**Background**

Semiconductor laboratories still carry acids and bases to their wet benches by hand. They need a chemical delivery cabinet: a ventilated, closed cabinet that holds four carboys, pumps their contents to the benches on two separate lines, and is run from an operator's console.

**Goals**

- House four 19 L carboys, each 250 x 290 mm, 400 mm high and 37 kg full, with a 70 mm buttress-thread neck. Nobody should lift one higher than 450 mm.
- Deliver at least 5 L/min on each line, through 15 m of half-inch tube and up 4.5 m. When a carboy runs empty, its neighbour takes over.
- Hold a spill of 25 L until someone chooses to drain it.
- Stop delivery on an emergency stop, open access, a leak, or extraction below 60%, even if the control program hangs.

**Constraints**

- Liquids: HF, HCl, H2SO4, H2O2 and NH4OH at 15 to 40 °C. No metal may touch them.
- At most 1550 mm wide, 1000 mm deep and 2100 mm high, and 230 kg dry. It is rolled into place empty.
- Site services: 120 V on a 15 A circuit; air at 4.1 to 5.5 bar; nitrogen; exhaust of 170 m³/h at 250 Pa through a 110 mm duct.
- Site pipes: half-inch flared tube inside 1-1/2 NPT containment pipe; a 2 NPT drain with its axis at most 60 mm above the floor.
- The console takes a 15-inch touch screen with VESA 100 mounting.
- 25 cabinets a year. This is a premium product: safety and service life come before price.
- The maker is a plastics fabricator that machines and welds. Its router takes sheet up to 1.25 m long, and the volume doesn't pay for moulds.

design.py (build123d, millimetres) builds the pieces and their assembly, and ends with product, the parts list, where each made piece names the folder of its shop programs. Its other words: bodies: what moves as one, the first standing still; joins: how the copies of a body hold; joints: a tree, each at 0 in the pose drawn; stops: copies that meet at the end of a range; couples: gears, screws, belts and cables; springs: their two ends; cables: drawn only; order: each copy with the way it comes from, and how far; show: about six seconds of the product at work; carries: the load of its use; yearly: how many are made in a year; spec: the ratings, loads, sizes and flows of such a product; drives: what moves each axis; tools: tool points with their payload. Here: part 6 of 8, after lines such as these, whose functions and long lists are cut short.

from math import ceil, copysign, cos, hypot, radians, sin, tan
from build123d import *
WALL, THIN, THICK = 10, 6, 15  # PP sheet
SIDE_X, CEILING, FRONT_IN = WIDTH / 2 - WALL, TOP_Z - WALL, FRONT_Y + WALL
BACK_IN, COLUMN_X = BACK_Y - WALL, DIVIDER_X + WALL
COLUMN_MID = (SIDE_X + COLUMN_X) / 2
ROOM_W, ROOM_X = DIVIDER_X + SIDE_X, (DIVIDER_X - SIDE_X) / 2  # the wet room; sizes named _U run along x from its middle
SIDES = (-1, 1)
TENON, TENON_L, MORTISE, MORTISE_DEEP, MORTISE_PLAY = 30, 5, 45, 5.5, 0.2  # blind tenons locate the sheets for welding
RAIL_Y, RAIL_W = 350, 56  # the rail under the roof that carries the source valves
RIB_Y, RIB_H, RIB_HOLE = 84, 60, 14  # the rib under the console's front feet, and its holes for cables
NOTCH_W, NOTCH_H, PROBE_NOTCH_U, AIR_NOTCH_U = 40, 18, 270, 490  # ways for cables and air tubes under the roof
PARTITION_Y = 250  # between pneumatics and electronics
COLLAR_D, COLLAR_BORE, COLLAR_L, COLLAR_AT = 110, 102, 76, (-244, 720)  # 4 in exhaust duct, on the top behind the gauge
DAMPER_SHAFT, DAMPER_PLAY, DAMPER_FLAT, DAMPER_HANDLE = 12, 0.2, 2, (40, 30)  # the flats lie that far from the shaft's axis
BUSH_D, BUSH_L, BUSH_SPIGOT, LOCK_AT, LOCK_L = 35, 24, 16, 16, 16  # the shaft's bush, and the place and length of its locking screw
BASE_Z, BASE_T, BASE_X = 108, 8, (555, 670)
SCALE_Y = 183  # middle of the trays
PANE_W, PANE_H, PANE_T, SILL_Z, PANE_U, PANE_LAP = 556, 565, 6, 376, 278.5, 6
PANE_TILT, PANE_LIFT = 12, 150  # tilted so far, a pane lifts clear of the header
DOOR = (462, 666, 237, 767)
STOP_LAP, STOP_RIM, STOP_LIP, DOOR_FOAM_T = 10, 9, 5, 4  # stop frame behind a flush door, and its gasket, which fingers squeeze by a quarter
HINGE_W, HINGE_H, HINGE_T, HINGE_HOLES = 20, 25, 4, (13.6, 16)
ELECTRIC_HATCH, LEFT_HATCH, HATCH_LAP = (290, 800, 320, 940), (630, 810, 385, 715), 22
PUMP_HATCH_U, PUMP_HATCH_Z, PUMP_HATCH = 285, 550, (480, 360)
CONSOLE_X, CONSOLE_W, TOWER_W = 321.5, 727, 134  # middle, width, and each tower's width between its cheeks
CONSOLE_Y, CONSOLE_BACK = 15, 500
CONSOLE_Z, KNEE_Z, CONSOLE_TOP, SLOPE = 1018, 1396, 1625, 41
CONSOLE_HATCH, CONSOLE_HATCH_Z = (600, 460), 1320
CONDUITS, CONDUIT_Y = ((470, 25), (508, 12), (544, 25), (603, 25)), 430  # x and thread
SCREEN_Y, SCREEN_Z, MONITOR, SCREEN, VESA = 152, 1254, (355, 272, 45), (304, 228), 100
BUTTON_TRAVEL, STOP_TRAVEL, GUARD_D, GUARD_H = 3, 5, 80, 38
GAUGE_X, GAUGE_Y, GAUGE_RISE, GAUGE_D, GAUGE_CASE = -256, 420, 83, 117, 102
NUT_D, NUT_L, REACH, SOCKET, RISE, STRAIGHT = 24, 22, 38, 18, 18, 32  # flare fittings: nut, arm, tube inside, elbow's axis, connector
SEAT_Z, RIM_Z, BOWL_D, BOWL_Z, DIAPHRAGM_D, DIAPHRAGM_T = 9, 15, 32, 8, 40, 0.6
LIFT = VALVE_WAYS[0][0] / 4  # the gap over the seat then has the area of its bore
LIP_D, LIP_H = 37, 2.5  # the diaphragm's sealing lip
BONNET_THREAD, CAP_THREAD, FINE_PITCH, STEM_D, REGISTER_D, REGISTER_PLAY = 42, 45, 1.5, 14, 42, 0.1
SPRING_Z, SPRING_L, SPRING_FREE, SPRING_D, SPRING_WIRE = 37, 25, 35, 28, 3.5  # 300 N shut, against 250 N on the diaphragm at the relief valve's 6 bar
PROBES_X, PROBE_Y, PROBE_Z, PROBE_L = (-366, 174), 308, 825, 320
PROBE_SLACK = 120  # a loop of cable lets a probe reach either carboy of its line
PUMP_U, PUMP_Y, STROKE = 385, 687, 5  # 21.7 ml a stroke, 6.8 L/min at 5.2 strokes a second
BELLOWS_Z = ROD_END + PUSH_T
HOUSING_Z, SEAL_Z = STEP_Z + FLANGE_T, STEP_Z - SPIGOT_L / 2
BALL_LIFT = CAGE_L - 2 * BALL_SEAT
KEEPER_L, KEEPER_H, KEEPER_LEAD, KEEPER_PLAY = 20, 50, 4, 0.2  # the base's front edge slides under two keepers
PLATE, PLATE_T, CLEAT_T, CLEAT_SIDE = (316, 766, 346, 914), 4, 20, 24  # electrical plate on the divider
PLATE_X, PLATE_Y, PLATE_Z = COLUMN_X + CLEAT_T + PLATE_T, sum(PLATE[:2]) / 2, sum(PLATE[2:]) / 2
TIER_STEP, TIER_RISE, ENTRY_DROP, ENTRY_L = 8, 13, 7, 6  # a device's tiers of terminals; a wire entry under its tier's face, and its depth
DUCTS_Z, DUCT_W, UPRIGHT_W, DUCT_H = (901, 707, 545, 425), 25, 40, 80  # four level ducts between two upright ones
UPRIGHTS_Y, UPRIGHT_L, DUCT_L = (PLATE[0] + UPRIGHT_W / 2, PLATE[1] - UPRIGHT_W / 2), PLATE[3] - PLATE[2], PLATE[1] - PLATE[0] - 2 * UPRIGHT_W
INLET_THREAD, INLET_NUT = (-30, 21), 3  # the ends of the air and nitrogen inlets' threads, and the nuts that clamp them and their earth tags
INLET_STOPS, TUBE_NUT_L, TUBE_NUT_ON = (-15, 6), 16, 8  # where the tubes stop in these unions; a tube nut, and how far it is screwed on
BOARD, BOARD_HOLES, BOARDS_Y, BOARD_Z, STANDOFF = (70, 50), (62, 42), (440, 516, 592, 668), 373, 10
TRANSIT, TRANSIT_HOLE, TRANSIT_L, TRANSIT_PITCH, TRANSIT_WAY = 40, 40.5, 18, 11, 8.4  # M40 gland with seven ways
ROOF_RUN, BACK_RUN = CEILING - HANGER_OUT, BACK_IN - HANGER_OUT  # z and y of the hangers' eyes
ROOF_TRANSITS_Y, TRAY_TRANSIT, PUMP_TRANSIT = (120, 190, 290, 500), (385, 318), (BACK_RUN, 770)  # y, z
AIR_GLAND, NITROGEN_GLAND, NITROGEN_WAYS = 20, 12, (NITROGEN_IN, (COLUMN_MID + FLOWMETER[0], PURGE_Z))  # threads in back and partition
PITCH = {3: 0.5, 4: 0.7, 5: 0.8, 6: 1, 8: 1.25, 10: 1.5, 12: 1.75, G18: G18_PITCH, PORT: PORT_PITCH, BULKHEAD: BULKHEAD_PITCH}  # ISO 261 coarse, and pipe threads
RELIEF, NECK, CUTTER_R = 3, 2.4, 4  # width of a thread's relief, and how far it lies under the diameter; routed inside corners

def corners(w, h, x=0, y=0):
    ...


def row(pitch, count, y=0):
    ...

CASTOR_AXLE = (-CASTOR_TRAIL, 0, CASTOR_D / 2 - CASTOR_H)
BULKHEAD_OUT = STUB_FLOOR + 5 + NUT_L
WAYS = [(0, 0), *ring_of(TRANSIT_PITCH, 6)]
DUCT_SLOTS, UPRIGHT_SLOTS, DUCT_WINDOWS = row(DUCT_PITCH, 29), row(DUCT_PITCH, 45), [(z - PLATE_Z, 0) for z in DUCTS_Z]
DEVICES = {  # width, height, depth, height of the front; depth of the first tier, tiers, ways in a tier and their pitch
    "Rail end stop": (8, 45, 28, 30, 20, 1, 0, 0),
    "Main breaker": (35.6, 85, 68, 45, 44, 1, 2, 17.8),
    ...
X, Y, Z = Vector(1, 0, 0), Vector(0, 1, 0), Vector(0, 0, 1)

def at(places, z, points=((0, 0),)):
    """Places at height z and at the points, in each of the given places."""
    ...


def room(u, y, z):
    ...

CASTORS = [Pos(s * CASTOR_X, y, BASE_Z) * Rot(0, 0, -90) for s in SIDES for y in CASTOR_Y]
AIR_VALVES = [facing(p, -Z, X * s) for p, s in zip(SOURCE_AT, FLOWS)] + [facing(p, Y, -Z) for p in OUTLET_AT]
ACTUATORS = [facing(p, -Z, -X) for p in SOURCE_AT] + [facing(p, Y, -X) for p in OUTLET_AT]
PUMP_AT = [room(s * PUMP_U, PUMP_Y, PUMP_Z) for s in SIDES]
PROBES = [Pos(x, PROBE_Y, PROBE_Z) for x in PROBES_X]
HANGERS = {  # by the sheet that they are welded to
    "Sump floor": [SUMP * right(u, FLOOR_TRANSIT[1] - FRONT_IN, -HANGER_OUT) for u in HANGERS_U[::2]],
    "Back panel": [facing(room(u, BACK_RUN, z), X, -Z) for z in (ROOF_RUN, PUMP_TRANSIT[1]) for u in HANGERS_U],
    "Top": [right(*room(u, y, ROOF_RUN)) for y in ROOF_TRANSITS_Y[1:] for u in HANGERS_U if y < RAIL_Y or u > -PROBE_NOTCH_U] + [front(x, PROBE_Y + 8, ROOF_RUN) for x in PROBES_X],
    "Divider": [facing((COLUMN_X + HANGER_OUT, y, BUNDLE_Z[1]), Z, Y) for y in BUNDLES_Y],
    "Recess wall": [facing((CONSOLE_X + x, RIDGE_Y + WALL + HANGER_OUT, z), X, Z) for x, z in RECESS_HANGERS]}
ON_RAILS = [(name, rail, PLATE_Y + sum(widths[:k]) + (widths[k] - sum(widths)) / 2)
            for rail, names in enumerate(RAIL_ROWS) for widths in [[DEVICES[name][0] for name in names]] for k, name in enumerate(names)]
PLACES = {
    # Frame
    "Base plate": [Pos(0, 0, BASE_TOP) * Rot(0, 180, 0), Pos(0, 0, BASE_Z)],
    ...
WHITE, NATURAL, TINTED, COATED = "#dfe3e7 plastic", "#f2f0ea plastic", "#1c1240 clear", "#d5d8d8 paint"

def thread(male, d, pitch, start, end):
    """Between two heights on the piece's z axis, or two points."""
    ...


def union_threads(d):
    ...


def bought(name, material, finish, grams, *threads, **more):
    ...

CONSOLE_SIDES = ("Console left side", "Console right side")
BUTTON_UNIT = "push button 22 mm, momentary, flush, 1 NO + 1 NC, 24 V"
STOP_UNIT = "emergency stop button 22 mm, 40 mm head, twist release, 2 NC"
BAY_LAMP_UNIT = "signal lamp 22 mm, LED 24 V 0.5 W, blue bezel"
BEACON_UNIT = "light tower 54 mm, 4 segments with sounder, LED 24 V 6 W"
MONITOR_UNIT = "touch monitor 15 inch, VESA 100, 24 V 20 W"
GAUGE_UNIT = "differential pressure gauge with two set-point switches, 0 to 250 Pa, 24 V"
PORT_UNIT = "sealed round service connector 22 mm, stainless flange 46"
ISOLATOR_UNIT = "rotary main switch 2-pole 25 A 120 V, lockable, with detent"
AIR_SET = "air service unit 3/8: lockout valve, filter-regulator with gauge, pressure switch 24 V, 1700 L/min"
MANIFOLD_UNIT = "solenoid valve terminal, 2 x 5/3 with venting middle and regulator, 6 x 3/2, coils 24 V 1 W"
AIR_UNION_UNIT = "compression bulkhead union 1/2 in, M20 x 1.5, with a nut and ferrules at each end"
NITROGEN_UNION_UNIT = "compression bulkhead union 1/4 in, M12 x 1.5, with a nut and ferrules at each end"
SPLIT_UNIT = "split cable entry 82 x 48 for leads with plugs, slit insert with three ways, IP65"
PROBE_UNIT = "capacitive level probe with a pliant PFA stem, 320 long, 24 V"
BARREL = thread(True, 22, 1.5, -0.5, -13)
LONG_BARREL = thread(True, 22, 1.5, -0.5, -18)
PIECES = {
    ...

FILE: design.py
    "Small sensor nut": bought("sensor lock nut M12 x 1, PVDF", "PVDF", NATURAL, 1, thread(False, 12, 1, 0, 4)),
    "Level probe": bought(PROBE_UNIT, "PFA", NATURAL, 22),
    "Level probe plug": bought(PROBE_UNIT, "PEI", "#c8901e plastic", 8),
    "Cabinet lamp": bought("sealed LED cabinet lamp 120 x 30, 24 V 4 W, IP67", "PC", "white plastic", 90),
    "Conduit": bought("conduit coupling M25 x 1.5, nylon", "PA6", "black plastic", 18, thread(True, 25, 1.5, 0, -18), thread(True, 25, 1.5, 28, 46)),
    "Conduit nut": bought("locknut M25 x 1.5, nylon", "PA6", "black plastic", 2, thread(False, 25, 1.5, 0, 6)),
    "Small conduit": bought("conduit coupling M12 x 1.5, nylon", "PA6", "black plastic", 8, thread(True, 12, 1.5, 0, -18), thread(True, 12, 1.5, 28, 46)),
    "Small conduit nut": bought("locknut M12 x 1.5, nylon", "PA6", "black plastic", 1, thread(False, 12, 1.5, 0, 5)),
    "Monitor case": bought(MONITOR_UNIT, "ABS", "#1c1d22 plastic", 2700, *[thread(False, 4, 0.7, (x, y, 0), (x, y, 10)) for x, y in corners(VESA, VESA)]),
    "Monitor screen": bought(MONITOR_UNIT, "glass", "#3c7fb5 plastic", 500),
    "Keyboard": bought("compact USB keyboard 360 x 135", "ABS", "#1c1d22 plastic", 550),
    "Computer": bought("fanless industrial computer 220 x 130 x 55, 24 V 35 W", "aluminium", "dark grey paint", 1700),
    "Light tower base": bought(BEACON_UNIT, "ABS", "#d4d6d2 plastic", 160, LONG_BARREL),
    "Light tower blue lens": bought(BEACON_UNIT, "PC", "#1462c4 plastic", 45),
    "Light tower green lens": bought(BEACON_UNIT, "PC", "#22c56e plastic", 45),
    "Light tower amber lens": bought(BEACON_UNIT, "PC", "#ee8514 plastic", 45),
    "Light tower red lens": bought(BEACON_UNIT, "PC", "#cf1c28 plastic", 45),
    "Light tower cap": bought(BEACON_UNIT, "ABS", "#d4d6d2 plastic", 12),
    "Push button body": bought(BUTTON_UNIT, "PA6", "black plastic", 10, BARREL),
    "Push button cap": bought(BUTTON_UNIT, "PA6", "black plastic", 3),
    "Push button lit cap": bought(BUTTON_UNIT, "PC", "#b4f4f8 plastic", 3),
    "Push button contacts": bought(BUTTON_UNIT, "PA6", "grey plastic", 28),
    "Legend plate": bought("legend plate 55 x 14 with an eye for a 22 mm button", "ABS", "white plastic", 1.7),
    "Emergency stop guard": bought("emergency stop guard ring 80, for a 22 mm button", "PA6", "#f2ae12 plastic", 55),
    "Emergency stop body": bought(STOP_UNIT, "PA6", "#c96a08 plastic", 14, BARREL),
    "Emergency stop head": bought(STOP_UNIT, "PA6", "#d8202a plastic", 14),
    "Emergency stop contacts": bought(STOP_UNIT, "PA6", "grey plastic", 28),
    "Bay lamp body": bought(BAY_LAMP_UNIT, "PC", "#12249a plastic", 20, LONG_BARREL),
    "Bay lamp lens": bought(BAY_LAMP_UNIT, "PC", "#eef6ff plastic", 2),
    "Service port shell": bought(PORT_UNIT, "stainless steel", "stainless", 110, LONG_BARREL),
    "Service port insert": bought(PORT_UNIT, "PA6", "black plastic", 5),
    "USB socket": bought("sealed USB panel socket 22 mm", "PA6", "black plastic", 16, LONG_BARREL),
    "Signal socket": bought("circular panel socket 22 mm, 8 pins, 60 V 3 A", "PA6", "black plastic", 18, LONG_BARREL),
    "Isolator plate": bought(ISOLATOR_UNIT, "PA6 V0", "yellow plastic", 40, LONG_BARREL),
    "Isolator knob": bought(ISOLATOR_UNIT, "PA6 V0", "red plastic", 20),
    "Isolator switch": bought(ISOLATOR_UNIT, "PA6-GF30 V0", "grey plastic", 120),
    "Fixing ring": bought("fixing ring M22 x 1.5", "PA6", "grey plastic", 2, thread(False, 22, 1.5, 0, -6)),
    "Gauge case": bought(GAUGE_UNIT, "aluminium", "#6a6260 paint", 750, thread(True, GAUGE_CASE, 2, -1, -30)),
    "Gauge dial": bought(GAUGE_UNIT, "aluminium", "#c4c2c0 paint", 30),
    "Gauge mask": bought(GAUGE_UNIT, "ABS", "#f2eee0 plastic", 8),
    "Gauge screw head": bought(GAUGE_UNIT, "steel", "blackened steel", 0.3),
    "Gauge pointer": bought(GAUGE_UNIT, "aluminium", "red paint", 0.2),
    "Gauge glass": bought(GAUGE_UNIT, "acrylic", "clear", 16),
    "Gauge knob": bought(GAUGE_UNIT, "ABS", "black plastic", 1.5),
    "Gauge ring": bought(GAUGE_UNIT, "aluminium", "aluminium", 65, thread(False, GAUGE_CASE, 2, 0, 10)),
    "Air service unit": bought(AIR_SET, "aluminium", "grey paint", 820),
    "Filter bowl": bought(AIR_SET, "PC", "clear", 40),
    "Lockout knob": bought(AIR_SET, "PA6", "red plastic", 10),
    "Solenoid manifold": bought(MANIFOLD_UNIT, "aluminium", "aluminium", 750),
    "Solenoid valve": bought(MANIFOLD_UNIT, "PA6", "#2b5fa8 plastic", 60),
    "Pump regulator": bought(MANIFOLD_UNIT, "aluminium", "aluminium", 95),
    "Pilot solenoid valve": bought(MANIFOLD_UNIT, "PA6", "#2b5fa8 plastic", 55),
    "Nitrogen flowmeter": bought("nitrogen flowmeter 1 to 10 L/min with needle valve", "acrylic", "clear", 90),
    "Air inlet": bought(AIR_UNION_UNIT, "stainless steel", "stainless", 92, *union_threads(AIR_GLAND)),
    "Air tube nut": bought(AIR_UNION_UNIT, "stainless steel", "stainless", 32, thread(False, AIR_GLAND, FINE_PITCH, -TUBE_NUT_ON, RELIEF)),
    "Nitrogen inlet": bought(NITROGEN_UNION_UNIT, "stainless steel", "stainless", 40, *union_threads(NITROGEN_GLAND)),
    "Nitrogen tube nut": bought(NITROGEN_UNION_UNIT, "stainless steel", "stainless", 17, thread(False, NITROGEN_GLAND, FINE_PITCH, -TUBE_NUT_ON, RELIEF)),
    "Air inlet earth tag": bought("earth tag M20 with crimp barrel for 2.5 mm2, tinned brass", "brass", "nickel", 3),
    "Nitrogen inlet earth tag": bought("earth tag M12 with crimp barrel for 2.5 mm2, tinned brass", "brass", "nickel", 2.3),
    "Air inlet nut": bought("locknut M20 x 1.5, stainless", "stainless steel", "stainless", 4.5, thread(False, AIR_GLAND, FINE_PITCH, 0, INLET_NUT)),
    "Nitrogen inlet nut": bought("locknut M12 x 1.5, stainless", "stainless steel", "stainless", 2, thread(False, NITROGEN_GLAND, FINE_PITCH, 0, INLET_NUT)),
    "Air silencer": bought("porous PE bulkhead silencer M20 x 1.5, push-in for 1/2 in tube", "HDPE", NATURAL, 15, thread(True, AIR_GLAND, FINE_PITCH, 0, -WALL)),
    "Purge diffuser": bought("porous PE bulkhead silencer M12 x 1.5, push-in for 1/4 in tube", "HDPE", NATURAL, 5, thread(True, NITROGEN_GLAND, FINE_PITCH, 0, -WALL)),
    "Purge breather": bought("porous PE breather M12 x 1.5", "HDPE", NATURAL, 2, thread(True, NITROGEN_GLAND, FINE_PITCH, 0, -WALL)),
    "Cable transit": bought("multiple cable gland M40 x 1.5, seven membrane ways, PVDF", "PVDF", "light grey plastic", 40, thread(True, TRANSIT, 1.5, 0, -TRANSIT_L)),
    "Transit nut": bought("locknut M40 x 1.5, PVDF", "PVDF", "light grey plastic", 6, thread(False, TRANSIT, 1.5, 0, 6)),
    "Split entry frame": bought(SPLIT_UNIT, "PA6", "black plastic", 22),
    "Split entry insert": bought(SPLIT_UNIT, "rubber", "black rubber", 13),
    "Air tube gland": bought("cable gland M20 x 1.5, 12.7 mm, nylon", "PA6", "light grey plastic", 12, thread(True, AIR_GLAND, 1.5, 0, -9)),
    "Nitrogen tube gland": bought("cable gland M12 x 1.5, 6.35 mm, nylon", "PA6", "light grey plastic", 4, thread(True, NITROGEN_GLAND, 1.5, 0, -9)),
    "Mains inlet": bought("IEC appliance inlet C20, 20 A 120 V, screwed, 6.3 mm tabs", "PA6 V0", "black plastic", 22),
    "DIN rail": bought("top-hat rail 35 x 7.5, 360 long", "zinc steel", "zinc steel", 130),
    "Wire duct": bought("slotted wiring duct 25 x 80, 370 long", "PVC", "grey plastic", 85),
    "Wire duct cover": bought("snap-on cover for 25 mm duct, 369 long", "PVC", "grey plastic", 27),
    "Upright duct": bought("slotted wiring duct 40 x 80, 568 long", "PVC", "grey plastic", 140),
    "Upright duct cover": bought("snap-on cover for 40 mm duct, 568 long", "PVC", "grey plastic", 60),
    "Rail end stop": bought("rail end clamp 8 mm", "PA6 V0", "dark grey plastic", 10),
    "Main breaker": bought("circuit breaker 2-pole C15 120 V", "PA6-GF30 V0", "light grey plastic", 136),
    "Control breaker": bought("circuit breaker 1-pole C4 24 V DC", "PA6-GF30 V0", "light grey plastic", 68),
    "Contactor": bought("contactor 3-pole 25 A with 1 NC mirror contact, coil 24 V DC", "PA6-GF30 V0", "grey plastic", 254),
    "Power supply": bought("rail power supply 120 V to 24 V 10 A 240 W", "aluminium", "aluminium", 900),
    "Safety controller": bought("configurable safety controller, 20 safe inputs, 4 safe and 4 status outputs, 45 wide, 24 V 2 A", "PA6 V0", "yellow plastic", 240),
    "Interface relay": bought("plug-in interface relay on a 6.2 mm rail socket, 1 NO, 24 V 6 A", "PA6 V0", "#2f8f5a plastic", 29),
    "Controller": bought("PLC CPU with two bus ports, 14 in, 10 out, 130 wide, 24 V", "PC-ABS V0", "dark grey plastic", 520),
    "Digital module": bought("PLC input and output module, 16 in, 16 out, 70 wide, 24 V", "PC-ABS V0", "dark grey plastic", 310),
    "Alarm output module": bought("PLC output module, 8 out of 0.5 A with a supply of their own, 45 wide, 24 V", "PC-ABS V0", "dark grey plastic", 180),
    "Analogue module": bought("PLC analogue module, 4 in, 2 out, 45 wide, 24 V", "PC-ABS V0", "dark grey plastic", 200),
    "Terminal module": bought("rail terminal block, 12 ways in three tiers: signal, 24 V bar and 0 V bar, 2.5 mm2 16 A", "PA6 V0", "#8f969b plastic", 170),
    "Earth lug": bought("crimp ring terminal M6 for 2.5 mm2, tinned copper", "copper", "nickel", 1.8),
    "Earth washer": bought("serrated lock washer DIN 6798 A 6.4", "stainless steel", "stainless", 0.35),
    "Earth block": bought("rail earth terminal block, 8 ways of 6 mm2", "brass", "brass", 190),
    "Board standoff": bought("male-female hexagon standoff M3 x 10 + 6, 5.5 across flats, brass", "brass", "nickel", 2.2, thread(True, 3, 0.5, -0.75, -6), thread(False, 3, 0.5, STANDOFF, STANDOFF - 6)),
}


# ======== Joins
def every(*names):
    """All copies of the named pieces; a copy's name stands for itself."""
    return [copy for name in names for copy in ([f"{name}-{k + 1}" for k in range(len(PLACES[name]))] if name in PLACES else [name])]


def some(name, *numbers):
    return [f"{name}-{n}" for n in numbers]


def share(k, count, *names):
    """The copies that belong to the k-th of so many like sets."""
    return [copy for name in names for n in [len(PLACES[name]) // count] for copy in every(name)[k * n:(k + 1) * n]]


def place_of(copy):
    name, _, number = copy.rpartition("-")
    return PLACES[name][int(number) - 1]


def axis_of(copy, way=Z):
    """A direction of the piece, as it lies in the product."""
    place = place_of(copy)
    return [round(v, 6) + 0 for v in (place * Pos(way)).position - place.position]


def hangers(sheet):
    return [copy for copy in every("Cable hanger") if place_of(copy) in HANGERS[sheet]]


def each(how, first, *others):
    """Every copy of the first to every copy of the others."""
    return [[a, b, how] for a in every(first) for b in every(*others)]


def paired(how, many, few):
    """Like sets, each to its own."""
    many, few = [every(n) if isinstance(n, str) else n for n in (many, few)]
    return [[a, few[k * len(few) // len(many)], how] for k, a in enumerate(many)]


TUBE_ENDS = {  # the flare fittings at the ends of each copy
    "Carboy hose": (some("Flare male elbow", 1, 2, 3, 4), "Quick coupling"),
    "Source tube": (some("Flare connector", 1, 2), some("Flare run tee", 1, 2)),
    "Suction tube": (some("Flare run tee", 1, 2), "Flare union elbow"),
    "Pump inlet tube": ("Flare union elbow", some("Flare connector", 7, 8)),
    "Delivery tube": (some("Flare male elbow", 9, 10), some("Flare run tee", 5, 6)),
    "Link tube": (some("Flare run tee", 3, 4) + some("Flare connector", 3, 4), some("Flare run tee", 5, 6) + some("Flare connector", 5, 6)),
    "Outlet tube": (some("Flare male elbow", 7, 8), "Flare tail elbow"),
    "Relief feed tube": (some("Flare run tee", 3, 4), "Relief valve"),
    "Relief drain tube": ("Relief valve", "Flare union tee"),
    "Drain branch tube": (some("Flare male elbow", 5, 6), "Flare union tee"),
    "Drain leg tube": ("Flare half elbow", "Flare bulkhead"),
}
JOINS = [
    # Frame: MAG fillet welds
    *paired("weld", "Leg plug", "Leg"), *paired("weld", "Leg", "Base plate"), *paired("weld", "Frame post", "Base plate"), *paired("weld", "Frame post", "Side rail"),
    *each("weld", "Cross tube", "Side rail"), *each("weld", "Scale beam", "Base plate", "Scale bracket"),
    # Shell: hot-gas welds with PP rod
    *each("weld", "Sump floor", "Bearer", "Standpipe", "Drain well", "Left wall", "Divider", "Front panel", "Back panel", "Valve panel", "Pump partition", "Shelf leg"),
    *each("weld", "Sump valve body", "Drain well", "Drain downpipe"), *each("weld", "Drain spigot", "Drain downpipe", "Back panel"), *each("weld", "Exhaust collar", "Damper bush", "Exhaust orifice"),
    *[join for wall in ("Left wall", "Divider") for join in each("weld", wall, "Front panel", "Sill", "Header", "Back panel", "Top", "Valve panel", "Baffle", "Valve rail", "Roof rib", "Sensor rail")],
    *each("weld", "Right wall", "Column front", "Column back", "Top", "Column floor", "Column partition", "Electronics hatch frame"),
    *each("weld", "Divider", "Column front", "Column back", "Column floor", "Column partition", "Plate cleat", "Pump shelf-2"),
    *each("weld", "Left wall", "Side hatch frame", "Pump shelf-1"),
    *each("weld", "Front panel", "Sill"), *each("weld", "Column front", "Column door frame", "Top"), *each("weld", "Column back", "Column floor", "Top"), *each("weld", "Column partition", "Column floor", "Top"),
    *each("weld", "Back panel", "Containment stub", "Pump partition", "Top", *some("Sensor bracket", 2, 3, 6)), *each("weld", "Pump partition", *some("Clip pad", 5, 6)),
    *each("weld", "Top", "Header", "Baffle", "Roof web", "Roof rib", *some("Clip pad", 1, 2, 3, 4), "Exhaust collar", "Gauge front", "Gauge hood", *some("Sensor bracket", 4, 5)),
    *each("weld", "Valve panel", "Pump partition", "Pump shelf", "Pump keeper", "Riser stay", "Dip tube rack", "Sensor bracket-1"),
    *each("weld", "Sensor rail", "Dip tube rack"), *[join for sheet in HANGERS for join in each("weld", sheet, *hangers(sheet))],
    *each("weld", "Valve rail", "Roof web"), *paired("weld", "Shelf leg", "Pump shelf"), *paired("weld", "Pump foot", "Pump base"), *each("weld", "Gauge front", "Gauge hood"),
    *paired("weld", "Drip skirt", "Scale platform"), *paired("weld", "Tray pin", "Tray floor"), *paired("weld", "Tray wall", "Tray floor"), *paired("weld", "Tray lip", "Tray floor"), *paired("weld", "Tray lip", "Tray wall"),
    *each("weld", "Console floor", *CONSOLE_SIDES, "Recess cheek", "Recess wall", "Console back", "Shelf apron", "Door face", "Button face", "Service plate", "Console foot pad"),
    *each("weld", "Console back", *CONSOLE_SIDES), *each("weld", "Recess cheek", "Recess wall", "Keyboard shelf", "Shelf apron"),
    *each("weld", "Console roof", *CONSOLE_SIDES, "Recess wall", "Console back", "Console slope"), *each("weld", "Recess wall", "Computer pad", "Keyboard shelf"),
    *each("weld", "Door face", "Console left side", "Recess cheek-1", "Console door frame"), *each("weld", "Button face", "Console right side", "Recess cheek-2"),
    *paired("weld", "Console slope", every(*CONSOLE_SIDES)), *paired("weld", "Console slope", "Recess cheek"), *paired("weld", "Visor cleat", "Recess cheek"),
    # Window: solvent cement
    *[join for name in ("Handle pocket", "Hood lid", "Hood rib", "Pane drip rail", "Pane stop") for join in paired("glue", name, "Window pane")],
    *paired("glue", "Hood rib", "Splash plate"), *paired("glue", "Hood lid", "Splash plate"),
    # Spring pins; liners behind their caps' threads; door gaskets in their grooves
    *paired("press", "Cell spacer pin", "Cell spacer"), *paired("press", "Cell spacer pin", "Scale bracket"),
    *paired("press", "Cap liner", "Carboy cap"),
    *each("press", "Column door gasket", "Column door frame"), *each("press", "Console door gasket", "Console door frame"),
    *[join for tube, ends in TUBE_ENDS.items() for fittings in ends for join in paired("clamp", tube, fittings)],
    *paired("weld", "Dip tube", "Coupling nipple"),  # fused into its socket
    # Clips, rail clamps and duct covers
    *paired("clamp", "Coupling clip", every("Quick coupling", "Relief valve")), *paired("clamp", "Rail end stop", some("DIN rail", 1, 1, 2, 3)),
    *paired("snap", "Wire duct cover", "Wire duct"), *paired("snap", "Upright duct cover", "Upright duct"),
    # What only lies in its place
    *paired("rests", "Tray floor", "Scale platform"), *each("rests", "Keyboard", "Keyboard shelf"),
    *paired("rests", "Dip tube", some("Dip tube rack", 1, 3)), *paired("rests", "Dip tube", some("Dip tube rack", 2, 4)),
]

# ======== What moves
BODIES, JOINTS, STOPS, COUPLES, SPRINGS, DRIVES = {"cabinet": ["Sump floor-1"]}, [], [], [], [], []
LINES, WINDOWS = "AB", ("left window", "right window")
AIR_VALVE_NAMES = [f"source valve {k}" for k in (1, 2, 3, 4)] + [f"outlet valve {line}" for line in LINES]
HAND_VALVE_NAMES = ("drain valve A", "isolation valve A", "isolation valve B", "drain valve B")
HAND_TURN = 360 * LIFT / FINE_PITCH


def joint(name, kind, copies, travel, on="cabinet", way=Z, point=(0, 0, 0), **more):
    """A body and its joint; way and point are the first copy's own."""
    BODIES[name] = copies
    JOINTS.append({"name": name, "type": kind, "on": on, "moves": name, "at": list((place_of(copies[0]) * Pos(point)).position), "axis": axis_of(copies[0], way),
                   **({"range": travel} if travel else {}), **more})


def stop(name, value, *between):
    STOPS.append({"joint": name, "at": value, "between": list(between)})


for k, name in enumerate(WINDOWS):
    latches = [f"{name} latch {n}" for n in (1, 2)]
    joint(name, "turn-slide", share(k, 2, "Window pane", "Handle pocket", "Splash plate", "Hood lid", "Hood rib", "Pane drip rail", "Pane stop", "Window latch body", "Window latch nut"),
          {"turn": [0, PANE_TILT], "slide": [0, PANE_LIFT]}, way=(0, cos(radians(PANE_TILT)), sin(radians(PANE_TILT))), point=(0, 0, PANE_T), about=[1, 0, 0], comes_out=True, holds_by="hand",
          after={**dict.fromkeys(latches, 90), f"{name}.turn": PANE_TILT})
    for latch, n, s in zip(latches, (2 * k + 1, 2 * k + 2), SIDES):
        joint(latch, "hinge", [f"Window latch knob-{n}", f"Window latch cam-{n}"], [0, 90], name, Z * s, holds_by=[f"Window latch body-{n}", f"Window latch knob-{n}"])

for k, (name, hinges) in enumerate((("column door", (0, 1, 2)), ("console door", (3, 4)))):
    latches = [f"{name} latch {n}" for n in (1, 2)]
    joint(name, "hinge", [copy for n in hinges for copy in share(n, 5, "Hinge moving leaf", "Hinge door screw")] + every(name.capitalize()) + share(k, 2, "Door latch body", "Door latch nut"),
          [0, 180], way=Y, point=(0, 0, HINGE_T), holds_by="hand", after=dict.fromkeys(latches, 90))
    stop(name, 180, *share(hinges[0], 5, "Hinge moving leaf", "Hinge fixed leaf"))
    for latch, n in zip(latches, (2 * k + 1, 2 * k + 2)):
        joint(latch, "hinge", [f"Door latch knob-{n}", f"Door latch cam-{n}"], [0, 90], name, holds_by=[f"Door latch body-{n}", f"Door latch knob-{n}"])

for k, line in enumerate(LINES):
    name = f"pump {line}"
    joint(name, "slide", share(k, 2, "Pump rod", "Rod O-ring", "Pump push plate"), [-STROKE / 2, STROKE / 2])
    DRIVES.append({"joint": name, "by": share(k, 2, "Pump cylinder", "Pump rod"), "rated": 1360, "peak": 1860, "speed": 40})  # its regulator's 3 bar, and the service unit's 4.1, on the bellows' mean diameter
    for n, s in zip((2 * k + 1, 2 * k + 2), SIDES):
        stop(name, -s * STROKE / 2, f"Pump push plate-{n}", f"Pump cylinder-{k + 1}")
        SPRINGS.append({"copy": f"Pump bellows-{n}", "from": ["cabinet", PUMP_AT[k] + X * s * HOUSING_Z], "to": [name, PUMP_AT[k] + X * s * BELLOWS_Z]})
        for ball, port in ((2 * n - 1, "inlet"), (2 * n, "outlet")):
            joint(f"{port} check {n}", "slide", [f"Check ball-{ball}"], [0, BALL_LIFT], holds_by="load")

for n, name in enumerate(AIR_VALVE_NAMES, 1):
    joint(name, "slide", [f"{piece}-{n}" for piece in ("Valve piston", "Valve diaphragm", "Stem O-ring", "Piston O-ring")], [0, LIFT])
    DRIVES.append({"joint": name, "by": [f"Valve cylinder-{n}", f"Valve piston-{n}"], "rated": 500, "peak": 675, "speed": 15})  # 4.1 and 5.5 bar; spring and diaphragm take 435 N
    stop(name, 0, f"Valve diaphragm-{n}", f"Valve body-{n}")
    stop(name, LIFT, f"Valve piston-{n}", f"Valve cap-{n}")
    SPRINGS.append({"copy": f"Valve spring-{n}", "from": ["cabinet", at(ACTUATORS, SPRING_Z + SPRING_L)[n - 1].position], "to": [name, at(ACTUATORS, SPRING_Z)[n - 1].position]})

for k, name in enumerate(HAND_VALVE_NAMES, 1):
    n = len(AIR_VALVES) + k
    joint(name, "hinge", [f"Hand valve knob-{k}"], [0, HAND_TURN])
    joint(f"{name} stem", "slide", [f"Hand valve stem-{k}", f"Hand valve indicator-{k}", f"Valve diaphragm-{n}", f"Stem O-ring-{n}"], [0, LIFT])
    COUPLES.append({"follows": f"{name} stem", "drive": name, "ratio": FINE_PITCH / 360, "left": True, "between": [f"Hand valve stem-{k}", f"Hand valve knob-{k}"]})
    stop(f"{name} stem", 0, f"Valve diaphragm-{n}", f"Valve body-{n}")
    stop(f"{name} stem", LIFT, f"Hand valve stem-{k}", f"Hand valve knob-{k}")
for name, place, diaphragm in zip([*AIR_VALVE_NAMES, *[f"{name} stem" for name in HAND_VALVE_NAMES]], PLACES["Valve diaphragm"], every("Valve diaphragm")):
    rim, middle = at([place], RIM_Z, [(LIP_D / 2, 0), (STEM_D / 2 - 2, 0)])
    SPRINGS.append({"copy": diaphragm, "from": ["cabinet", rim.position], "to": [name, middle.position]})

for name, cap in zip(("cabinet power on", "console power on", "cabinet alarm silence", "console alarm silence", "console power off"), every("Push button lit cap", "Push button cap")):
    joint(name, "slide", [cap], [0, BUTTON_TRAVEL], way=-Z)
for n, name in enumerate(("cabinet emergency stop", "console emergency stop"), 1):
    joint(name, "slide", [f"Emergency stop head-{n}"], [0, STOP_TRAVEL], way=-Z, holds_by=[f"Emergency stop body-{n}", f"Emergency stop head-{n}"])
joint("main switch", "hinge", ["Isolator knob-1"], [0, 90], holds_by=["Isolator plate-1", "Isolator knob-1"])
joint("air lockout", "hinge", ["Lockout knob-1"], [0, 90], holds_by=["Air service unit-1", "Lockout knob-1"])
joint("sump valve", "hinge", ["Sump valve ball-1"], [0, 90], way=X, holds_by=["Sump valve body-1", "Sump valve ball-1"])
joint("damper lock", "screw", ["Damper lock screw-1"], [0, 360 * ceil((BUSH_D - DAMPER_SHAFT) / 2 / PITCH[5])], pitch=PITCH[5], comes_out=True)
joint("exhaust damper", "hinge", every("Damper shaft", "Damper blade", "Damper handle", "Damper screw"), None, holds_by=["Damper lock screw-1", "Damper shaft-1"], after={"damper lock": 360})

for n in range(1, len(CASTORS) + 1):
    joint(f"castor swivel {n}", "hinge", [f"Castor fork-{n}"], None)
    joint(f"castor wheel {n}", "hinge", [f"Castor wheel-{n}"], None, f"castor swivel {n}", Y, CASTOR_AXLE)

for k in range(len(PROBES)):
    joint(f"level probe {k + 1}", "ball", share(k, 2, "Level probe plug", "Level probe"), None, slack=True)  # hangs on its cable until it goes into a carboy's cap


# ======== Order of assembly
def put(way, travel, *names):
    """One step for each name, or list of copies, from the given side."""
    return [{"put": every(name) if isinstance(name, str) else name, "from": list(way), "travel": travel} for name in names]


def fit(travel, *names, way=Z):
    """Each copy comes along an axis of its own; copies that point the same way share a step."""
    steps = []
    for name in names:
        sides = {}
        for copy in every(name) if isinstance(name, str) else name:
            sides.setdefault(tuple(axis_of(copy, way)), []).append(copy)
        steps += [{"put": copies, "from": list(side), "travel": travel} for side, copies in sides.items()]
    return steps


def reach(opening, travel, *names, way=Z):
    """Each copy is handed in through an opening to a free spot inside, and from there to its own axis."""
    steps = []
    for copy in [c for name in names for c in (every(name) if isinstance(name, str) else name)]:
        first = Vector(axis_of(copy, way)) * travel
        start = place_of(copy).position + first
        *spots, out = OPENINGS[opening](start)
        points = [start, *map(Vector, spots)]
        steps.append({"put": [copy], "path": [list(move) for move in (first, *[b - a for a, b in zip(points, points[1:])], out) if move.length > 0.01]})
    return steps


OPENINGS = {  # from a point inside: free spots, then the move out
    "pump hatch": lambda p: ((p.X, BACK_IN - BULKHEAD_OUT - 1, p.Z), room(PUMP_HATCH_U * SIDES[p.X > ROOM_X], BACK_IN - BULKHEAD_OUT - 1, PUMP_HATCH_Z), Y * 200),
    "column door": lambda p: (*[(COLUMN_MID, PARTITION_Y / 2, z) for z in (p.Z, sum(DOOR[2:]) / 2)], Y * -250),
    "electronics hatch": lambda p: ((COLUMN_MID, sum(ELECTRIC_HATCH[:2]) / 2, sum(ELECTRIC_HATCH[2:]) / 2), X * 200),
    "window": lambda p: (p - Z * 80, room(-PANE_U, SCALE_Y, SILL_Z + PANE_H / 2), Y * -300),
    "console hatch": lambda p: ((CONSOLE_X + (CONSOLE_HATCH[0] / 2 - 40) * SIDES[p.X > CONSOLE_X], CONDUIT_Y, CONSOLE_HATCH_Z), Y * 200),
    "over the service plate": lambda p: ((p.X, p.Y, KNEE_Z + 12), Y * CONSOLE_BACK),
    "under the frame": lambda p: ((max(p.X, 40 - BASE_X[0]), p.Y, p.Z), Z * -60),
    "exhaust collar": lambda p: (Z * COLLAR_L,),
}


def aside(name, steps, *path):
    """Built on the bench, then brought in by straight moves, listed from its place outward."""
    return [{"group": name, "steps": steps}, {"put": [f"@{name}"], "path": [list(move) for move in path]}]


def tenoned(side, out, *names):
    """Sheets that are brought beside the divider, and pushed home into its mortises."""
    return [{"put": [name], "path": [list(X * side * (TENON_L + 1)), list(out)]} for name in names]


AIR_FITTINGS = (("Flare male elbow-1", "Flare connector-1"), ("Flare male elbow-2", "Flare run tee-1"), ("Flare male elbow-3", "Flare run tee-2"), ("Flare male elbow-4", "Flare connector-2"),
                ("Flare male elbow-7", "Flare connector-5"), ("Flare male elbow-8", "Flare connector-6"))
HAND_FITTINGS = (("Flare run tee-5", "Flare male elbow-5"), ("Flare run tee-3", "Flare connector-3"), ("Flare run tee-4", "Flare connector-4"), ("Flare run tee-6", "Flare male elbow-6"))


def valve_bottom(n):
    """The diaphragm is screwed into its stem; then the body goes on straight, and nothing turns on seat or rim."""
    ties = [share(n - 1, len(PLACES["Valve body"]), name) for name in ("Valve disc spring", "Valve tie screw")]
    return [*fit(40, f"Valve diaphragm-{n}", f"Valve body-{n}", f"Valve base-{n}", way=-Z), *fit(60, *ties)]


def air_valve(n):
    one, out = lambda *names: [f"{name}-{n}" for name in names], Vector(axis_of(f"Valve body-{n}"))
    piston = [*fit(60, *one("Valve piston")), *fit(40, *one("Piston O-ring", "Stem O-ring"), way=-Z)]
    return [*fit(60, *one("Valve cylinder")), *aside(f"piston {n}", piston, out * 60), *fit(60, *one("Valve spring", "Valve cap")),
            *valve_bottom(n), *fit(20, *one("Pilot fitting")), *fit(30, *AIR_FITTINGS[n - 1])]


def hand_valve(k):
    n = len(AIR_VALVES) + k
    stem = aside(f"stem {k}", fit(40, f"Hand valve stem-{k}", f"Stem O-ring-{n}", way=-Z), Y * 80)
    return [*fit(60, f"Hand valve bonnet-{k}"), *stem, *valve_bottom(n), *fit(30, *HAND_FITTINGS[k - 1])]


def source_pair(k):
    """A line's source valves are pushed endwise onto their tube on the bench."""
    inner, outer, out = 2 + k, 1 + 3 * k, X * SIDES[k]
    return [*air_valve(inner), *put(out, 30, f"Source tube-{k + 1}"), *aside(AIR_VALVE_NAMES[outer - 1], air_valve(outer), out * 30)]


def valve_set(k):
    """Likewise its isolation, drain and outlet valves; the three go onto the panel as one."""
    out = X * SIDES[k]
    return [*hand_valve(2 + k), *put(out, 30, f"Link tube-{k + 1}"), *aside(HAND_VALVE_NAMES[3 * k], hand_valve(1 + 3 * k), out * 30),
            *put(-Z, 30, f"Link tube-{k + 3}"), *aside(AIR_VALVE_NAMES[4 + k], air_valve(5 + k), Z * -30)]


def pump_lines(k):
    """The short tubes go on endwise: each U onto both its fittings at once, and the inlet tube before its elbow."""
    n, out, home = k + 1, X * SIDES[k], SOCKET + 2
    paths = {"Flare tail elbow": (Y * -home, out * 50, Z * 150), "Outlet tube": (out * home, out * 30 + Y * 30, Z * 110), "Delivery tube": (Z * home,),
             "Pump inlet tube": (out * -75, Z * 60), "Flare union elbow": (Y * home, Z * 60)}
    return [{"put": [f"{name}-{n}"], "path": [list(move) for move in (*path, Y * 250)]} for name, path in paths.items()]


def drain_line(k):
    """Each piece goes endwise onto the one before; the long tubes are sprung in last."""
    n = k + 1
    elbows = [{"put": [copy], "path": [axis_of(copy, Z * NUT_L), [0, -140, 100], [0, -400, 0]]} for copy in share(k, 2, "Flare knee elbow", "Flare half elbow")]
    return [*put(-Y, 140, f"Drain branch tube-{n}", f"Flare union tee-{n}"), *elbows, *put(-Y, 60, f"Drain leg tube-{n}", f"Relief drain tube-{n}")]


def pump(k):
    own = lambda *names: [share(k, 2, name) for name in names]
    sealed = [step for piece, ring in (("Pump bellows", "Wet side O-ring"), ("Pump housing", "Air side O-ring")) for n, s in zip((2 * k + 1, 2 * k + 2), SIDES)
              for step in aside(f"{piece.lower()} {n}", fit(110, f"{piece}-{n}", f"{ring}-{n}", way=-Z), X * s * 130)]
    manifold = aside(f"outlet manifold {k + 1}", fit(40, f"Pump manifold-{2 * k + 2}", f"Flare male elbow-{k + 9}"), Z * 40)  # the elbow has no room to turn over the cylinder
    return [*fit(80, *own("Pump cylinder")), *aside(f"rod {k + 1}", fit(60, *own("Pump rod", "Rod O-ring")), X * 170), *fit(140, *own("Pump push plate")), *sealed,
            *put(Z, 40, some("Check ball", 4 * k + 2, 4 * k + 4)), *put(-Z, 40, some("Check ball", 4 * k + 1, 4 * k + 3)),
            *fit(40, *own("Check nose O-ring", "Inlet check seat", "Outlet check cage", "Check O-ring"), f"Pump manifold-{2 * k + 1}"), *manifold, *fit(70, *own("Pump manifold screw")),
            *fit(40, f"Flare connector-{k + 7}", *own("Pump air fitting", "Pump leak detector", "Pump foot", "Pump foot screw")), *put(-Z, 40, *own("Pump base"))]


def door_leaf(k, name, hinges):
    leaves = lambda *names: [copy for n in hinges for copy in share(n, 5, *names)]
    latch, nuts, cams = share(k, 2, "Door latch body", "Door latch knob"), share(k, 2, "Door latch nut"), share(k, 2, "Door latch cam")
    if name == "Column door":  # hooked in by its cams, then swung home
        steps = aside("column door leaf", [*put(-Y, 40, name, latch), *put(Y, 25, nuts, cams)], X * 15, Y * -80)
        steps[-1]["turn"] = {"at": [DOOR[0] + STOP_LAP, FRONT_IN + WALL, DOOR[2]], "axis": [0, 0, -1], "angle": 5}
    else:
        steps = [*put(-Y, 40, name, latch), *reach("over the service plate", 40, nuts, way=-Z), *reach("over the service plate", 28, cams, way=-Z)]
    return [*put(-Y, 40, f"{name} gasket"), *steps, *put(-Y, 40, leaves("Hinge fixed leaf", "Hinge moving leaf"), leaves("Hinge frame screw", "Hinge door screw"))]


def window(k):
    """The cams are screwed on from inside, through the other pane's opening; that pane is lifted out for it."""
    own = lambda *names: share(k, 2, *names)
    pane = [*put(Y, 40, *map(own, ("Window pane", "Handle pocket", "Pane drip rail", "Pane stop", "Hood lid", "Hood rib", "Splash plate"))),
            *put(-Y, 40, own("Window latch body", "Window latch knob")), *put(Y, 40, own("Window latch nut"))]
    other = [copy for body, copies in BODIES.items() if body.startswith(WINDOWS[0]) for copy in copies] if k else []
    cams = [{"put": [cam], "turn": {"at": list(p), "axis": [0, 1, 0], "angle": -90 * s}, "path": [[0, 10, 0], [0, 60, -30], [ROOM_X - SIDES[k] * PANE_U - p.X, 0, 0], [0, -130, 0]],
             **({"aside": dict.fromkeys(other, [0, -300, 0])} if other else {})} for cam, s in zip(own("Window latch cam"), SIDES) for p in [place_of(cam).position]]
    steps = aside(WINDOWS[k], pane, Vector(0, -sin(radians(PANE_TILT)), cos(radians(PANE_TILT))) * 20, Y * -120)
    steps[-1]["turn"] = {"at": [ROOM_X, 0, SILL_Z], "axis": [1, 0, 0], "angle": PANE_TILT}
    return [*steps, *cams]


def on_rail(rail):
    copies = [f"{name}-{sum(n == name for n, _, _ in ON_RAILS[:k + 1])}" for k, (name, r, _) in enumerate(ON_RAILS) if r == rail]
    return put(-Y, 420, *copies[::-1])


ELECTRICAL_PANEL = [*put(X, 80, "Electrical plate", "DIN rail", "Rail screw"), *on_rail(0), *on_rail(1), *on_rail(2),
                    *put(X, 140, "Earth washer-2", "Earth lug-2", "Earth screw-2"), *put(-X, 20, "Earth nut"),
                    *put(X, 140, "Board standoff", "Scale amplifier board", "Board screw", "Upright duct", "Wire duct", "Duct screw")]
CONSOLE = [
    *put(-Z, 40, "Console floor", "Console foot pad"), *put(Z, 620, "Recess wall", hangers("Recess wall"), "Computer pad", "Recess cheek", "Shelf apron"), *put(-Y, 300, "Keyboard shelf"),
    *put(Z, 620, "Service plate", "Button face"), *aside("door face", put(Y, 30, "Door face", "Console door frame"), Z * (TENON_L + 1), Y * -60),
    *put(Z, 620, "Console back", "Console roof"), *put(-X, 40, "Console left side"), *put(X, 40, "Console right side"), *put(Z, 620, "Console slope", "Visor cleat"),
    *put(-Y, 120, "Emergency stop guard-2", ["Emergency stop body-2", "Emergency stop head-2"],
         some("Legend plate", 3, 4, 5), [*some("Push button body", 3, 4, 5), *some("Push button cap", 2, 3), "Push button lit cap-2"], "USB socket"),
    *put(Z, 40, every("Light tower base", *[f"Light tower {colour} lens" for colour in ("blue", "green", "amber", "red")], "Light tower cap")),
    *reach("console hatch", 30, every("Fixing ring")[12:], [*some("Push button contacts", 3, 4, 5), "Emergency stop contacts-2"], way=-Z),
    *aside("split entry", fit(30, "Split entry insert", "Split entry frame", way=-Y), Y * 240), *put(Y, 240, "Split entry screw", "Computer", "Computer screw", "Purge breather"),
    *aside("screen", put(Y, 140, every("Monitor case", "Monitor screen"), "Screen bracket", "Monitor screw"), Y * -320), *fit(20, "Screen bracket screw"),
    *fit(60, "Visor", "Visor screw"), *door_leaf(1, "Console door", (3, 4))]
ORDER = [
    # Frame
    *put(Z, 150, "Scale beam", "Scale bracket"), *put(-Z, 80, "Base plate", "Leg", "Leg plug"), *put(Z, 150, "Frame post", "Side rail", "Cross tube"),
    *put(-Z, 120, every("Castor plate", "Castor fork", "Castor wheel")),
    *[{"put": [copy], "path": [[0, 0, -13], [60 * SIDES[place_of(copy).position.X > CASTORS[k // 4].position.X], 0, 0]]}
      for name in ("Castor washer", "Castor bolt") for k, copy in enumerate(every(name))],
    *put(-Z, 100, "Foot lock nut", "Levelling foot"),
    *put(Z, 120, "Earth washer-1", "Earth lug-1", "Earth screw-1", "Cell spacer", "Cell spacer pin", "Load cell"), *put(-Z, 60, "Load cell screw", "Overload stop nut", "Overload stop screw"),
    # Shell
    *aside("sump", [*put(Z, 60, "Sump floor", "Standpipe"), *put(-Z, 60, "Bearer", hangers("Sump floor")), *fit(60, "Drain well", way=-Z)], Z * 300),
    *reach("under the frame", 58, "Bearer sleeve", "Bearer bolt"), *fit(60, every("Sump valve body", "Sump valve ball"), way=-Z),
    *aside("divider", put(X, 40, "Divider", "Plate cleat", hangers("Divider")), X * (TENON_L + 1), Z * 160),
    *tenoned(-1, Z * 760, "Valve panel-1", "Sensor rail-1", "Valve rail-1", "Roof rib-1"),
    *put(Y, 260, "Riser stay", "Pump partition", some("Clip pad", 5, 6)), *put(Z, 760, "Sensor bracket-1", "Baffle", "Roof web"), *put(Z, 300, "Dip tube rack"),
    *tenoned(-1, Y * -40, "Front panel-1", "Sill-1", "Header-1"),
    *aside("back", [*put(Y, 40, "Back panel", "Containment stub"), *put(-Y, 40, some("Sensor bracket", 2, 3, 6), hangers("Back panel"))], X * -(TENON_L + 1), Y * 140),
    *put(X, 260, "Column floor", "Column partition"), *tenoned(1, Y * 40, "Column back-1"),
    *aside("column front", put(Y, 40, "Column front", "Column door frame"), X * (TENON_L + 1), Y * -60),
    *aside("top", [*put(-Z, 40, "Top", some("Clip pad", 1, 2, 3, 4), some("Sensor bracket", 4, 5), hangers("Top")), *put(Z, 180, "Exhaust collar", "Gauge front", "Gauge hood"),
                   *put(-Z, 20, "Exhaust orifice"), *fit(20, "Damper bush", "Gauge tap fitting-1")], Z * 100),
    *aside("left wall", put(X, 40, "Left wall", "Side hatch frame"), X * -60), *aside("right wall", put(-X, 40, "Right wall", "Electronics hatch frame"), X * 60),
    # The pumps' shelves go in through the hatches, once the sump's seams are welded all round and water-tested
    *[{"put": [copy], "path": [list(first), [0, 0, 140], [-s * 50, 0, 0], [0, 300, 0]]} for k, s in enumerate(SIDES)
      for name, first in (("Shelf leg", Z * 6), ("Pump shelf", X * -s * 25), ("Pump keeper", Y * 6)) for copy in share(k, 2, name)],
    *aside("drain bend", [*fit(60, "Drain downpipe"), *fit(80, "Drain spigot")], Vector(axis_of("Drain downpipe-1")) * -60),
    *fit(150, "Damper shaft"), *put(Z, 100, "Damper blade", "Damper handle"), *reach("exhaust collar", 12, "Damper screw"), *fit(60, "Damper lock screw"),
    # Sensors and ways through the walls
    *reach("column door", 90, every("Cable transit")[:2]), *reach("electronics hatch", 50, some("Cable transit", 3, 4, 5, 6, 7, 9)),
    {"put": ["Gauge tap fitting-2"], "path": [[0, 0, 25], [0, 90, 0], [0, 0, 200]]},
    {"put": ["Cable transit-8"], "path": [[0, 0, 25], [0, 90, 0], [0, 0, 200]]}, *reach("pump hatch", 15, "Transit nut-9"),
    *reach("window", 15, some("Transit nut", 1, 2, 3, 4, 8)), {"put": ["Transit nut-5"], "path": [[-15, 0, 0], [0, 0, 150], [0, -500, 0]]},
    *reach("column door", 15, "Transit nut-6"), {"put": ["Transit nut-7"], "path": [[0, 0, -50], [-70, 0, 0], [0, 0, -130]]},
    *reach("electronics hatch", 15, "Air tube gland", "Nitrogen tube gland", "Purge diffuser"), *reach("window", 15, "Air silencer"),
    *[{"put": [copy], "path": [[0, 45, 0], [0, 0, 100]]} for copy in every("Carboy sensor", "Carboy sensor nut")], *fit(80, "Cabinet lamp", "Lamp screw", every("Coupling clip")[:4], every("Clip screw")[:4]),
    *reach("pump hatch", BULKHEAD_OUT + 1, "Flare outlet bulkhead", "Flare bulkhead"), *fit(160, *some("Leak sensor", 1, 2, 3), *some("Small sensor nut", 1, 2, 3)), *reach("pump hatch", 160, "Leak sensor-4", "Small sensor nut-6"),
    *[step for k, line in enumerate(LINES) for step in aside(f"source valves {line}", source_pair(k), Z * -100, Y * -450)],
    *[step for k, s in enumerate(SIDES) for step in aside(f"valve set {LINES[k]}", valve_set(k), Y * 64, X * s * 30, Z * 104, Y * 260)],
    *fit(130, every("Valve screw")[:8]), *reach("pump hatch", 60, every("Valve screw")[8:], "Hand valve screw"),
    *fit(60, "Hand valve knob", "Knob thrust washer", "Hand valve nut", "Hand valve indicator"),
    *reach("pump hatch", 100, some("Coupling clip", 5, 6), some("Clip screw", 5, 6)), *reach("pump hatch", 60, "Relief valve"),
    *[step for k, s in enumerate(SIDES) for step in aside(f"pump {LINES[k]}", pump(k), Y * (KEEPER_L + 1), X * -s * 21, Z * 85, Y * 320)],
    *reach("pump hatch", 40, "Pump base washer", "Pump base bolt"),
    *reach("window", 30, "Quick coupling", way=-Z), *put(-Z, 60, "Carboy hose"),
    *pump_lines(0), *pump_lines(1), *put(Y, 60, "Suction tube"), *put(Z, 60, "Relief feed tube"),
    *[step for k in range(4) for step in aside(f"dip tube {k + 1}", [*fit(40, *share(k, 4, "Carboy cap", "Cap vent elbow", "Coupling nipple", "Cap vent filter", "Probe gland")),
                                                                    *fit(40, *share(k, 4, "Cap liner", "Dip tube"), way=-Z)], Z * 130, Y * -650)],
    *drain_line(0), *drain_line(1),
    # Scales and trays
    *put(Z, 200, "Scale post", "Platform screw"), *[step for k in range(4) for step in aside(f"platform {k + 1}", put(-Z, 40, *share(k, 4, "Scale platform", "Drip skirt")), Z * 130, Y * -320)],
    *put(Z, 200, "Platform top screw"),
    *[step for k in range(4) for step in aside(f"tray {k + 1}", put(Z, 90, *share(k, 4, "Tray floor", "Tray pin", "Tray wall", "Tray lip")), Z * 90, Y * -380)],
    # Controls and pneumatics
    *put(-Y, 60, "Emergency stop guard-1", ["Emergency stop body-1", "Emergency stop head-1"], some("Legend plate", 1, 2),
         [*some("Push button body", 1, 2), "Push button cap-1", "Push button lit cap-1"], every("Bay lamp body", "Bay lamp lens"), every("Service port shell", "Service port insert")),
    *put(Y, 60, "Signal socket", every("Isolator plate", "Isolator knob"), "Mains inlet", "Mains inlet screw", "Air inlet", "Nitrogen inlet", "Air tube nut-2", "Nitrogen tube nut-2"),
    *reach("electronics hatch", 35, "Air inlet earth tag", "Nitrogen inlet earth tag", "Air inlet nut", "Nitrogen inlet nut", "Air tube nut-1", "Nitrogen tube nut-1"),
    *reach("column door", 40, some("Fixing ring", 1, 2, 3, 8), some("Push button contacts", 1, 2), "Emergency stop contacts-1", way=-Z),
    *reach("window", 40, some("Fixing ring", 4, 5, 6, 7), way=-Z), *reach("window", 80, "Window interlock sensor"), *reach("window", 23, some("Small sensor nut", 4, 5)),
    *reach("electronics hatch", 40, some("Fixing ring", 9, 10, 11, 12), "Isolator switch", way=-Z),
    *aside("pneumatics", put(-Y, 100, "Pneumatic plate", every("Air service unit", "Filter bowl", "Lockout knob"), every("Solenoid manifold", "Pilot solenoid valve", "Pump regulator", "Solenoid valve"), "Nitrogen flowmeter", "Pneumatics screw"), Y * -320),
    *put(-Y, 30, "Pneumatic plate screw"),
    # Console, electrical plate and gauge
    *put(Z, 40, "Conduit", "Small conduit", "Console foot"), *aside("console", CONSOLE, Z * 200), *put(-Y, 200, "Keyboard"),
    *reach("window", 60, share(0, 2, "Console bolt washer", "Console bolt")), *reach("column door", 100, "Console bolt washer-3", "Console bolt-3"),
    *reach("electronics hatch", 60, "Console bolt washer-4", "Console bolt-4"),
    *reach("electronics hatch", 15, share(0, 2, "Conduit nut", "Small conduit nut")), *reach("console hatch", 15, share(1, 2, "Conduit nut", "Small conduit nut")),
    *aside("electrics", ELECTRICAL_PANEL, X * 260), *put(X, 260, "Electrical plate screw", "Upright duct cover", "Wire duct cover"),
    *put(-Y, 90, every("Gauge case", "Gauge dial", "Gauge mask", "Gauge screw head", "Gauge pointer", "Gauge glass", "Gauge knob")), *put(Y, 150, "Gauge ring"), *put(Y, 60, "Gauge back"), *fit(20, "Gauge back screw"),
    # Hatches, door and window
    *put(-Y, 200, every("Level probe", "Level probe plug")),
    *fit(40, "Electronics hatch gasket", "Side hatch gasket", "Pump hatch gasket", "Console hatch gasket", "Hatch spacer",
         "Electronics hatch", "Side hatch", "Pump hatch", "Console hatch", "Hatch washer", "Side hatch screw", "Rear hatch screw"),
    *door_leaf(0, "Column door", (0, 1, 2)), *window(0), *window(1),
]


# ======== Cables, air tubes and pipes
# 120 V AC, 15 A: inlet, isolator, main breaker, power supply. Earth: inlet to the earth block, and on to the supply, its 0 V, the plate, the frame, and the steel air and nitrogen lines.
# The service port, the gauge and the console's metal meet only the earthed 24 V.
# 24 V DC, 10 A, from the power supply through three breakers of 4 A:
#   breaker 3 (2.3 A) feeds computer and screen (55 W at most);
#   breaker 2 (1.8 A) feeds the bars of the five terminal modules, and they the controller and its modules (12 W), safety controller and contactor coil (9 W), relays, amplifiers
#   and sensors (10 W), and the outputs of controller and alarm output module for lamps, tower and sounder (12 W), which so stay live when the contactor drops;
#   breaker 1 (0.4 A) feeds, through two poles of the contactor, the digital module's outputs, which drive only the manifold's 10 coils of 1 W; without them the pumps are vented and the valves shut.
# A field cable's cores take one way's signal, 24 V and 0 V, and further signals the next ways; all are drawn 3 thick, and to their first way only
#   Module 1, to the safety controller: both stop buttons and the remote loop (signal socket 3) in series, in two channels; on inputs of their own, power off,
#   the two power-on buttons, either of which resets it once the contactor's NC contact has closed, and the exhaust gauge's switch.
#   Module 2, to the safety controller: 2 window interlocks of two channels each, 4 leak sensors, 4 pump detectors.
#   A stop, power off, an open pane, a leak or lost exhaust drops the contactor without the PLC, which only reads four status outputs.
#   Module 3, from the controller: 4 bay lamps; from the alarm output module: cabinet lamp, the tower's 4 lamps and sounder; the supply of computer and screen.
#   Module 4, to the digital and analogue inputs: 4 carboy sensors, air switch, 2 silence buttons, 4 scale amplifiers.
#   Module 5, from the outputs: 6 pilot valves, and 2 pump valves with two coils each; to the inputs: 2 level probes.
# Each bench (signal sockets 1 and 2) has three relays: ready, alarm and request.
# Air, 4.1 to 5.5 bar: inlet, service unit (set to 4.1), manifold, 6 tubes to the valves, and through two regulators (set to 3) 4 to the pumps; spent air to the silencer in the wet room.
# Exhaust, 170 m3/h at 250 Pa: window slots, bays, baffle, pump rooms, orifice, damper, collar. The gauge reads the drop from the bays to behind the orifice, 190 Pa,
#   and trips at 95 Pa, which is 70% of the flow; with the damper shut or the slots blocked it reads nothing.
# Nitrogen: inlet, flowmeter, diffuser in the electronics room, conduits, console, breather.
CABLES = []
BLACK, GREY, BLUE, PALE, EARTH, BUS, AIR_TUBE = "black rubber", "grey plastic", "#1f4fb0 plastic", "white plastic", "#7fb52a plastic", "green plastic", "#d9dde2 plastic"
NOTCH_Z, LANE, DUCT_X = CEILING - NOTCH_H / 2, 6, PLATE_X + DUCT_H / 2
TOP, UNDER, PLUS, MINUS = 1, -1, 1, 2  # a device's sides; the tiers of a module's bars


def cable(d, finish, *points, bend=3, last="cabinet"):
    """Straight from corner to corner, with bends of so many diameters' radius."""
    points = [Vector(p) for p in points]
    points = points[:1] + [b for a, b in zip(points, points[1:]) if (b - a).length > 0.01]
    ways = [(b - a).normalized() for a, b in zip(points, points[1:])]
    through = [["cabinet", points[0], ways[0]]]
    for corner, a, b in zip(points[1:], ways, ways[1:]):
        back = bend * d * tan(radians(a.get_angle(b)) / 2)
        through += [["cabinet", corner - a * back, a], ["cabinet", corner + b * back, b]] if back > 0.2 else []
    CABLES.append({"d": d, "finish": finish, "through": [*through, [last, points[-1], ways[-1]]]})


def on(copy, x, y, z):
    return (place_of(copy) * Pos(x, y, z)).position


def lead(copy, z, length, x=0, y=0):
    """The first straight of a cable, along the piece's axis."""
    return [on(copy, x, y, z), on(copy, x, y, z + length)]


def transit(n, way, before=25, after=25):
    """Through one way of a transit, from its thread to its head."""
    return lead(f"Cable transit-{n}", -WALL - before, WALL + 16 + before + after, *WAYS[way])


def terminal(copy, side, way=0, tier=0):
    """Out of a wire entry of a rail device."""
    _, h, _, _, shoulder, _, ways, pitch = DEVICES[copy.rpartition("-")[0]]
    return [on(copy, row(pitch, ways)[way][0], side * (h / 2 - tier * TIER_STEP + out), shoulder + tier * TIER_RISE - ENTRY_DROP) for out in (-ENTRY_L, 4)]


def module(n, way, tier=0, side=TOP):
    return terminal(f"Terminal module-{n}", side, way, tier)


def nearest(values, to):
    return min(values, key=lambda value: abs(value - to))


def into_duct(p, lane):
    """Where a wire from a point, straight through the nearest slot or over an open end, meets its lane."""
    x, y, z = min(max(p.X, DUCT_X - 12), DUCT_X + 16) + 1.5 * lane, nearest(UPRIGHTS_Y, p.Y), nearest(DUCTS_Z, p.Z)
    if abs(p.Y - PLATE_Y) < DUCT_L / 2 and p.Z > PLATE[2]:
        slot = Vector(x, nearest([PLATE_Y + along for along, _ in DUCT_SLOTS], p.Y), z + copysign(DUCT_W / 2, p.Z - z))
        return p + (slot - p) * ((z + lane * LANE / 3 - p.Z) / (slot.Z - p.Z))
    if PLATE[2] < p.Z < PLATE[3]:
        slot = Vector(p.X, y + copysign(UPRIGHT_W / 2, p.Y - y), nearest([PLATE_Z + along for along, _ in UPRIGHT_SLOTS], p.Z))
        return p + (slot - p) * ((y + lane * LANE - p.Y) / (slot.Y - p.Y))
    return Vector(p.X, y + lane * LANE, p.Z)


def wire(d, finish, start, end, **more):
    """Joins two runs of points through the ducts; each wire takes the next of five lanes."""
    lane = len(CABLES) % 5 - 2
    a, b = [into_duct(Vector(run[-1]), lane) for run in (start, end)]
    y = nearest(UPRIGHTS_Y, (a.Y + b.Y) / 2) + lane * LANE
    cable(d, finish, *start, a, *[(p.X, y, p.Z) for p in (a, b) if abs(a.Z - b.Z) > 1], b, *end[::-1], **more)


def link(d, finish, start, end):
    """A loop between two entries on one side of a rail."""
    rise = (start[1] - start[0]).normalized() * 3 * d
    cable(d, finish, start[0], start[1] + rise, end[1] + rise, end[0])


def from_roof(n, way, *points):
    """Into a row of hangers, and along it through the divider."""
    inlet, outlet = transit(n, way, 25, 30 + 4 * way)
    return [*points, (points[-1].X, inlet.Y, inlet.Z), outlet]


def from_header(way, start):
    """Through the roof rib, and over the pilot tubes."""
    return from_roof(3, way, start, *[Vector(start.X + x, y, z) for x, y, z in ((0, RIB_Y + THICK, start.Z), (2 * LANE, RIB_Y + 60, NOTCH_Z), (2 * LANE, ROOF_TRANSITS_Y[1] + 40, NOTCH_Z))])


def from_probe(k, way):
    x = ROOM_X + SIDES[k] * PROBE_NOTCH_U
    slack = [Vector(x, RAIL_Y + RAIL_W + y, NOTCH_Z - drop) for y, drop in ((0, 0), (20, PROBE_SLACK), (60, PROBE_SLACK))]
    return from_roof(4, way, PROBES[k].position, Vector(PROBES_X[k], PROBE_Y, ROOF_RUN + LANE), Vector(x, RAIL_Y, NOTCH_Z), *slack)
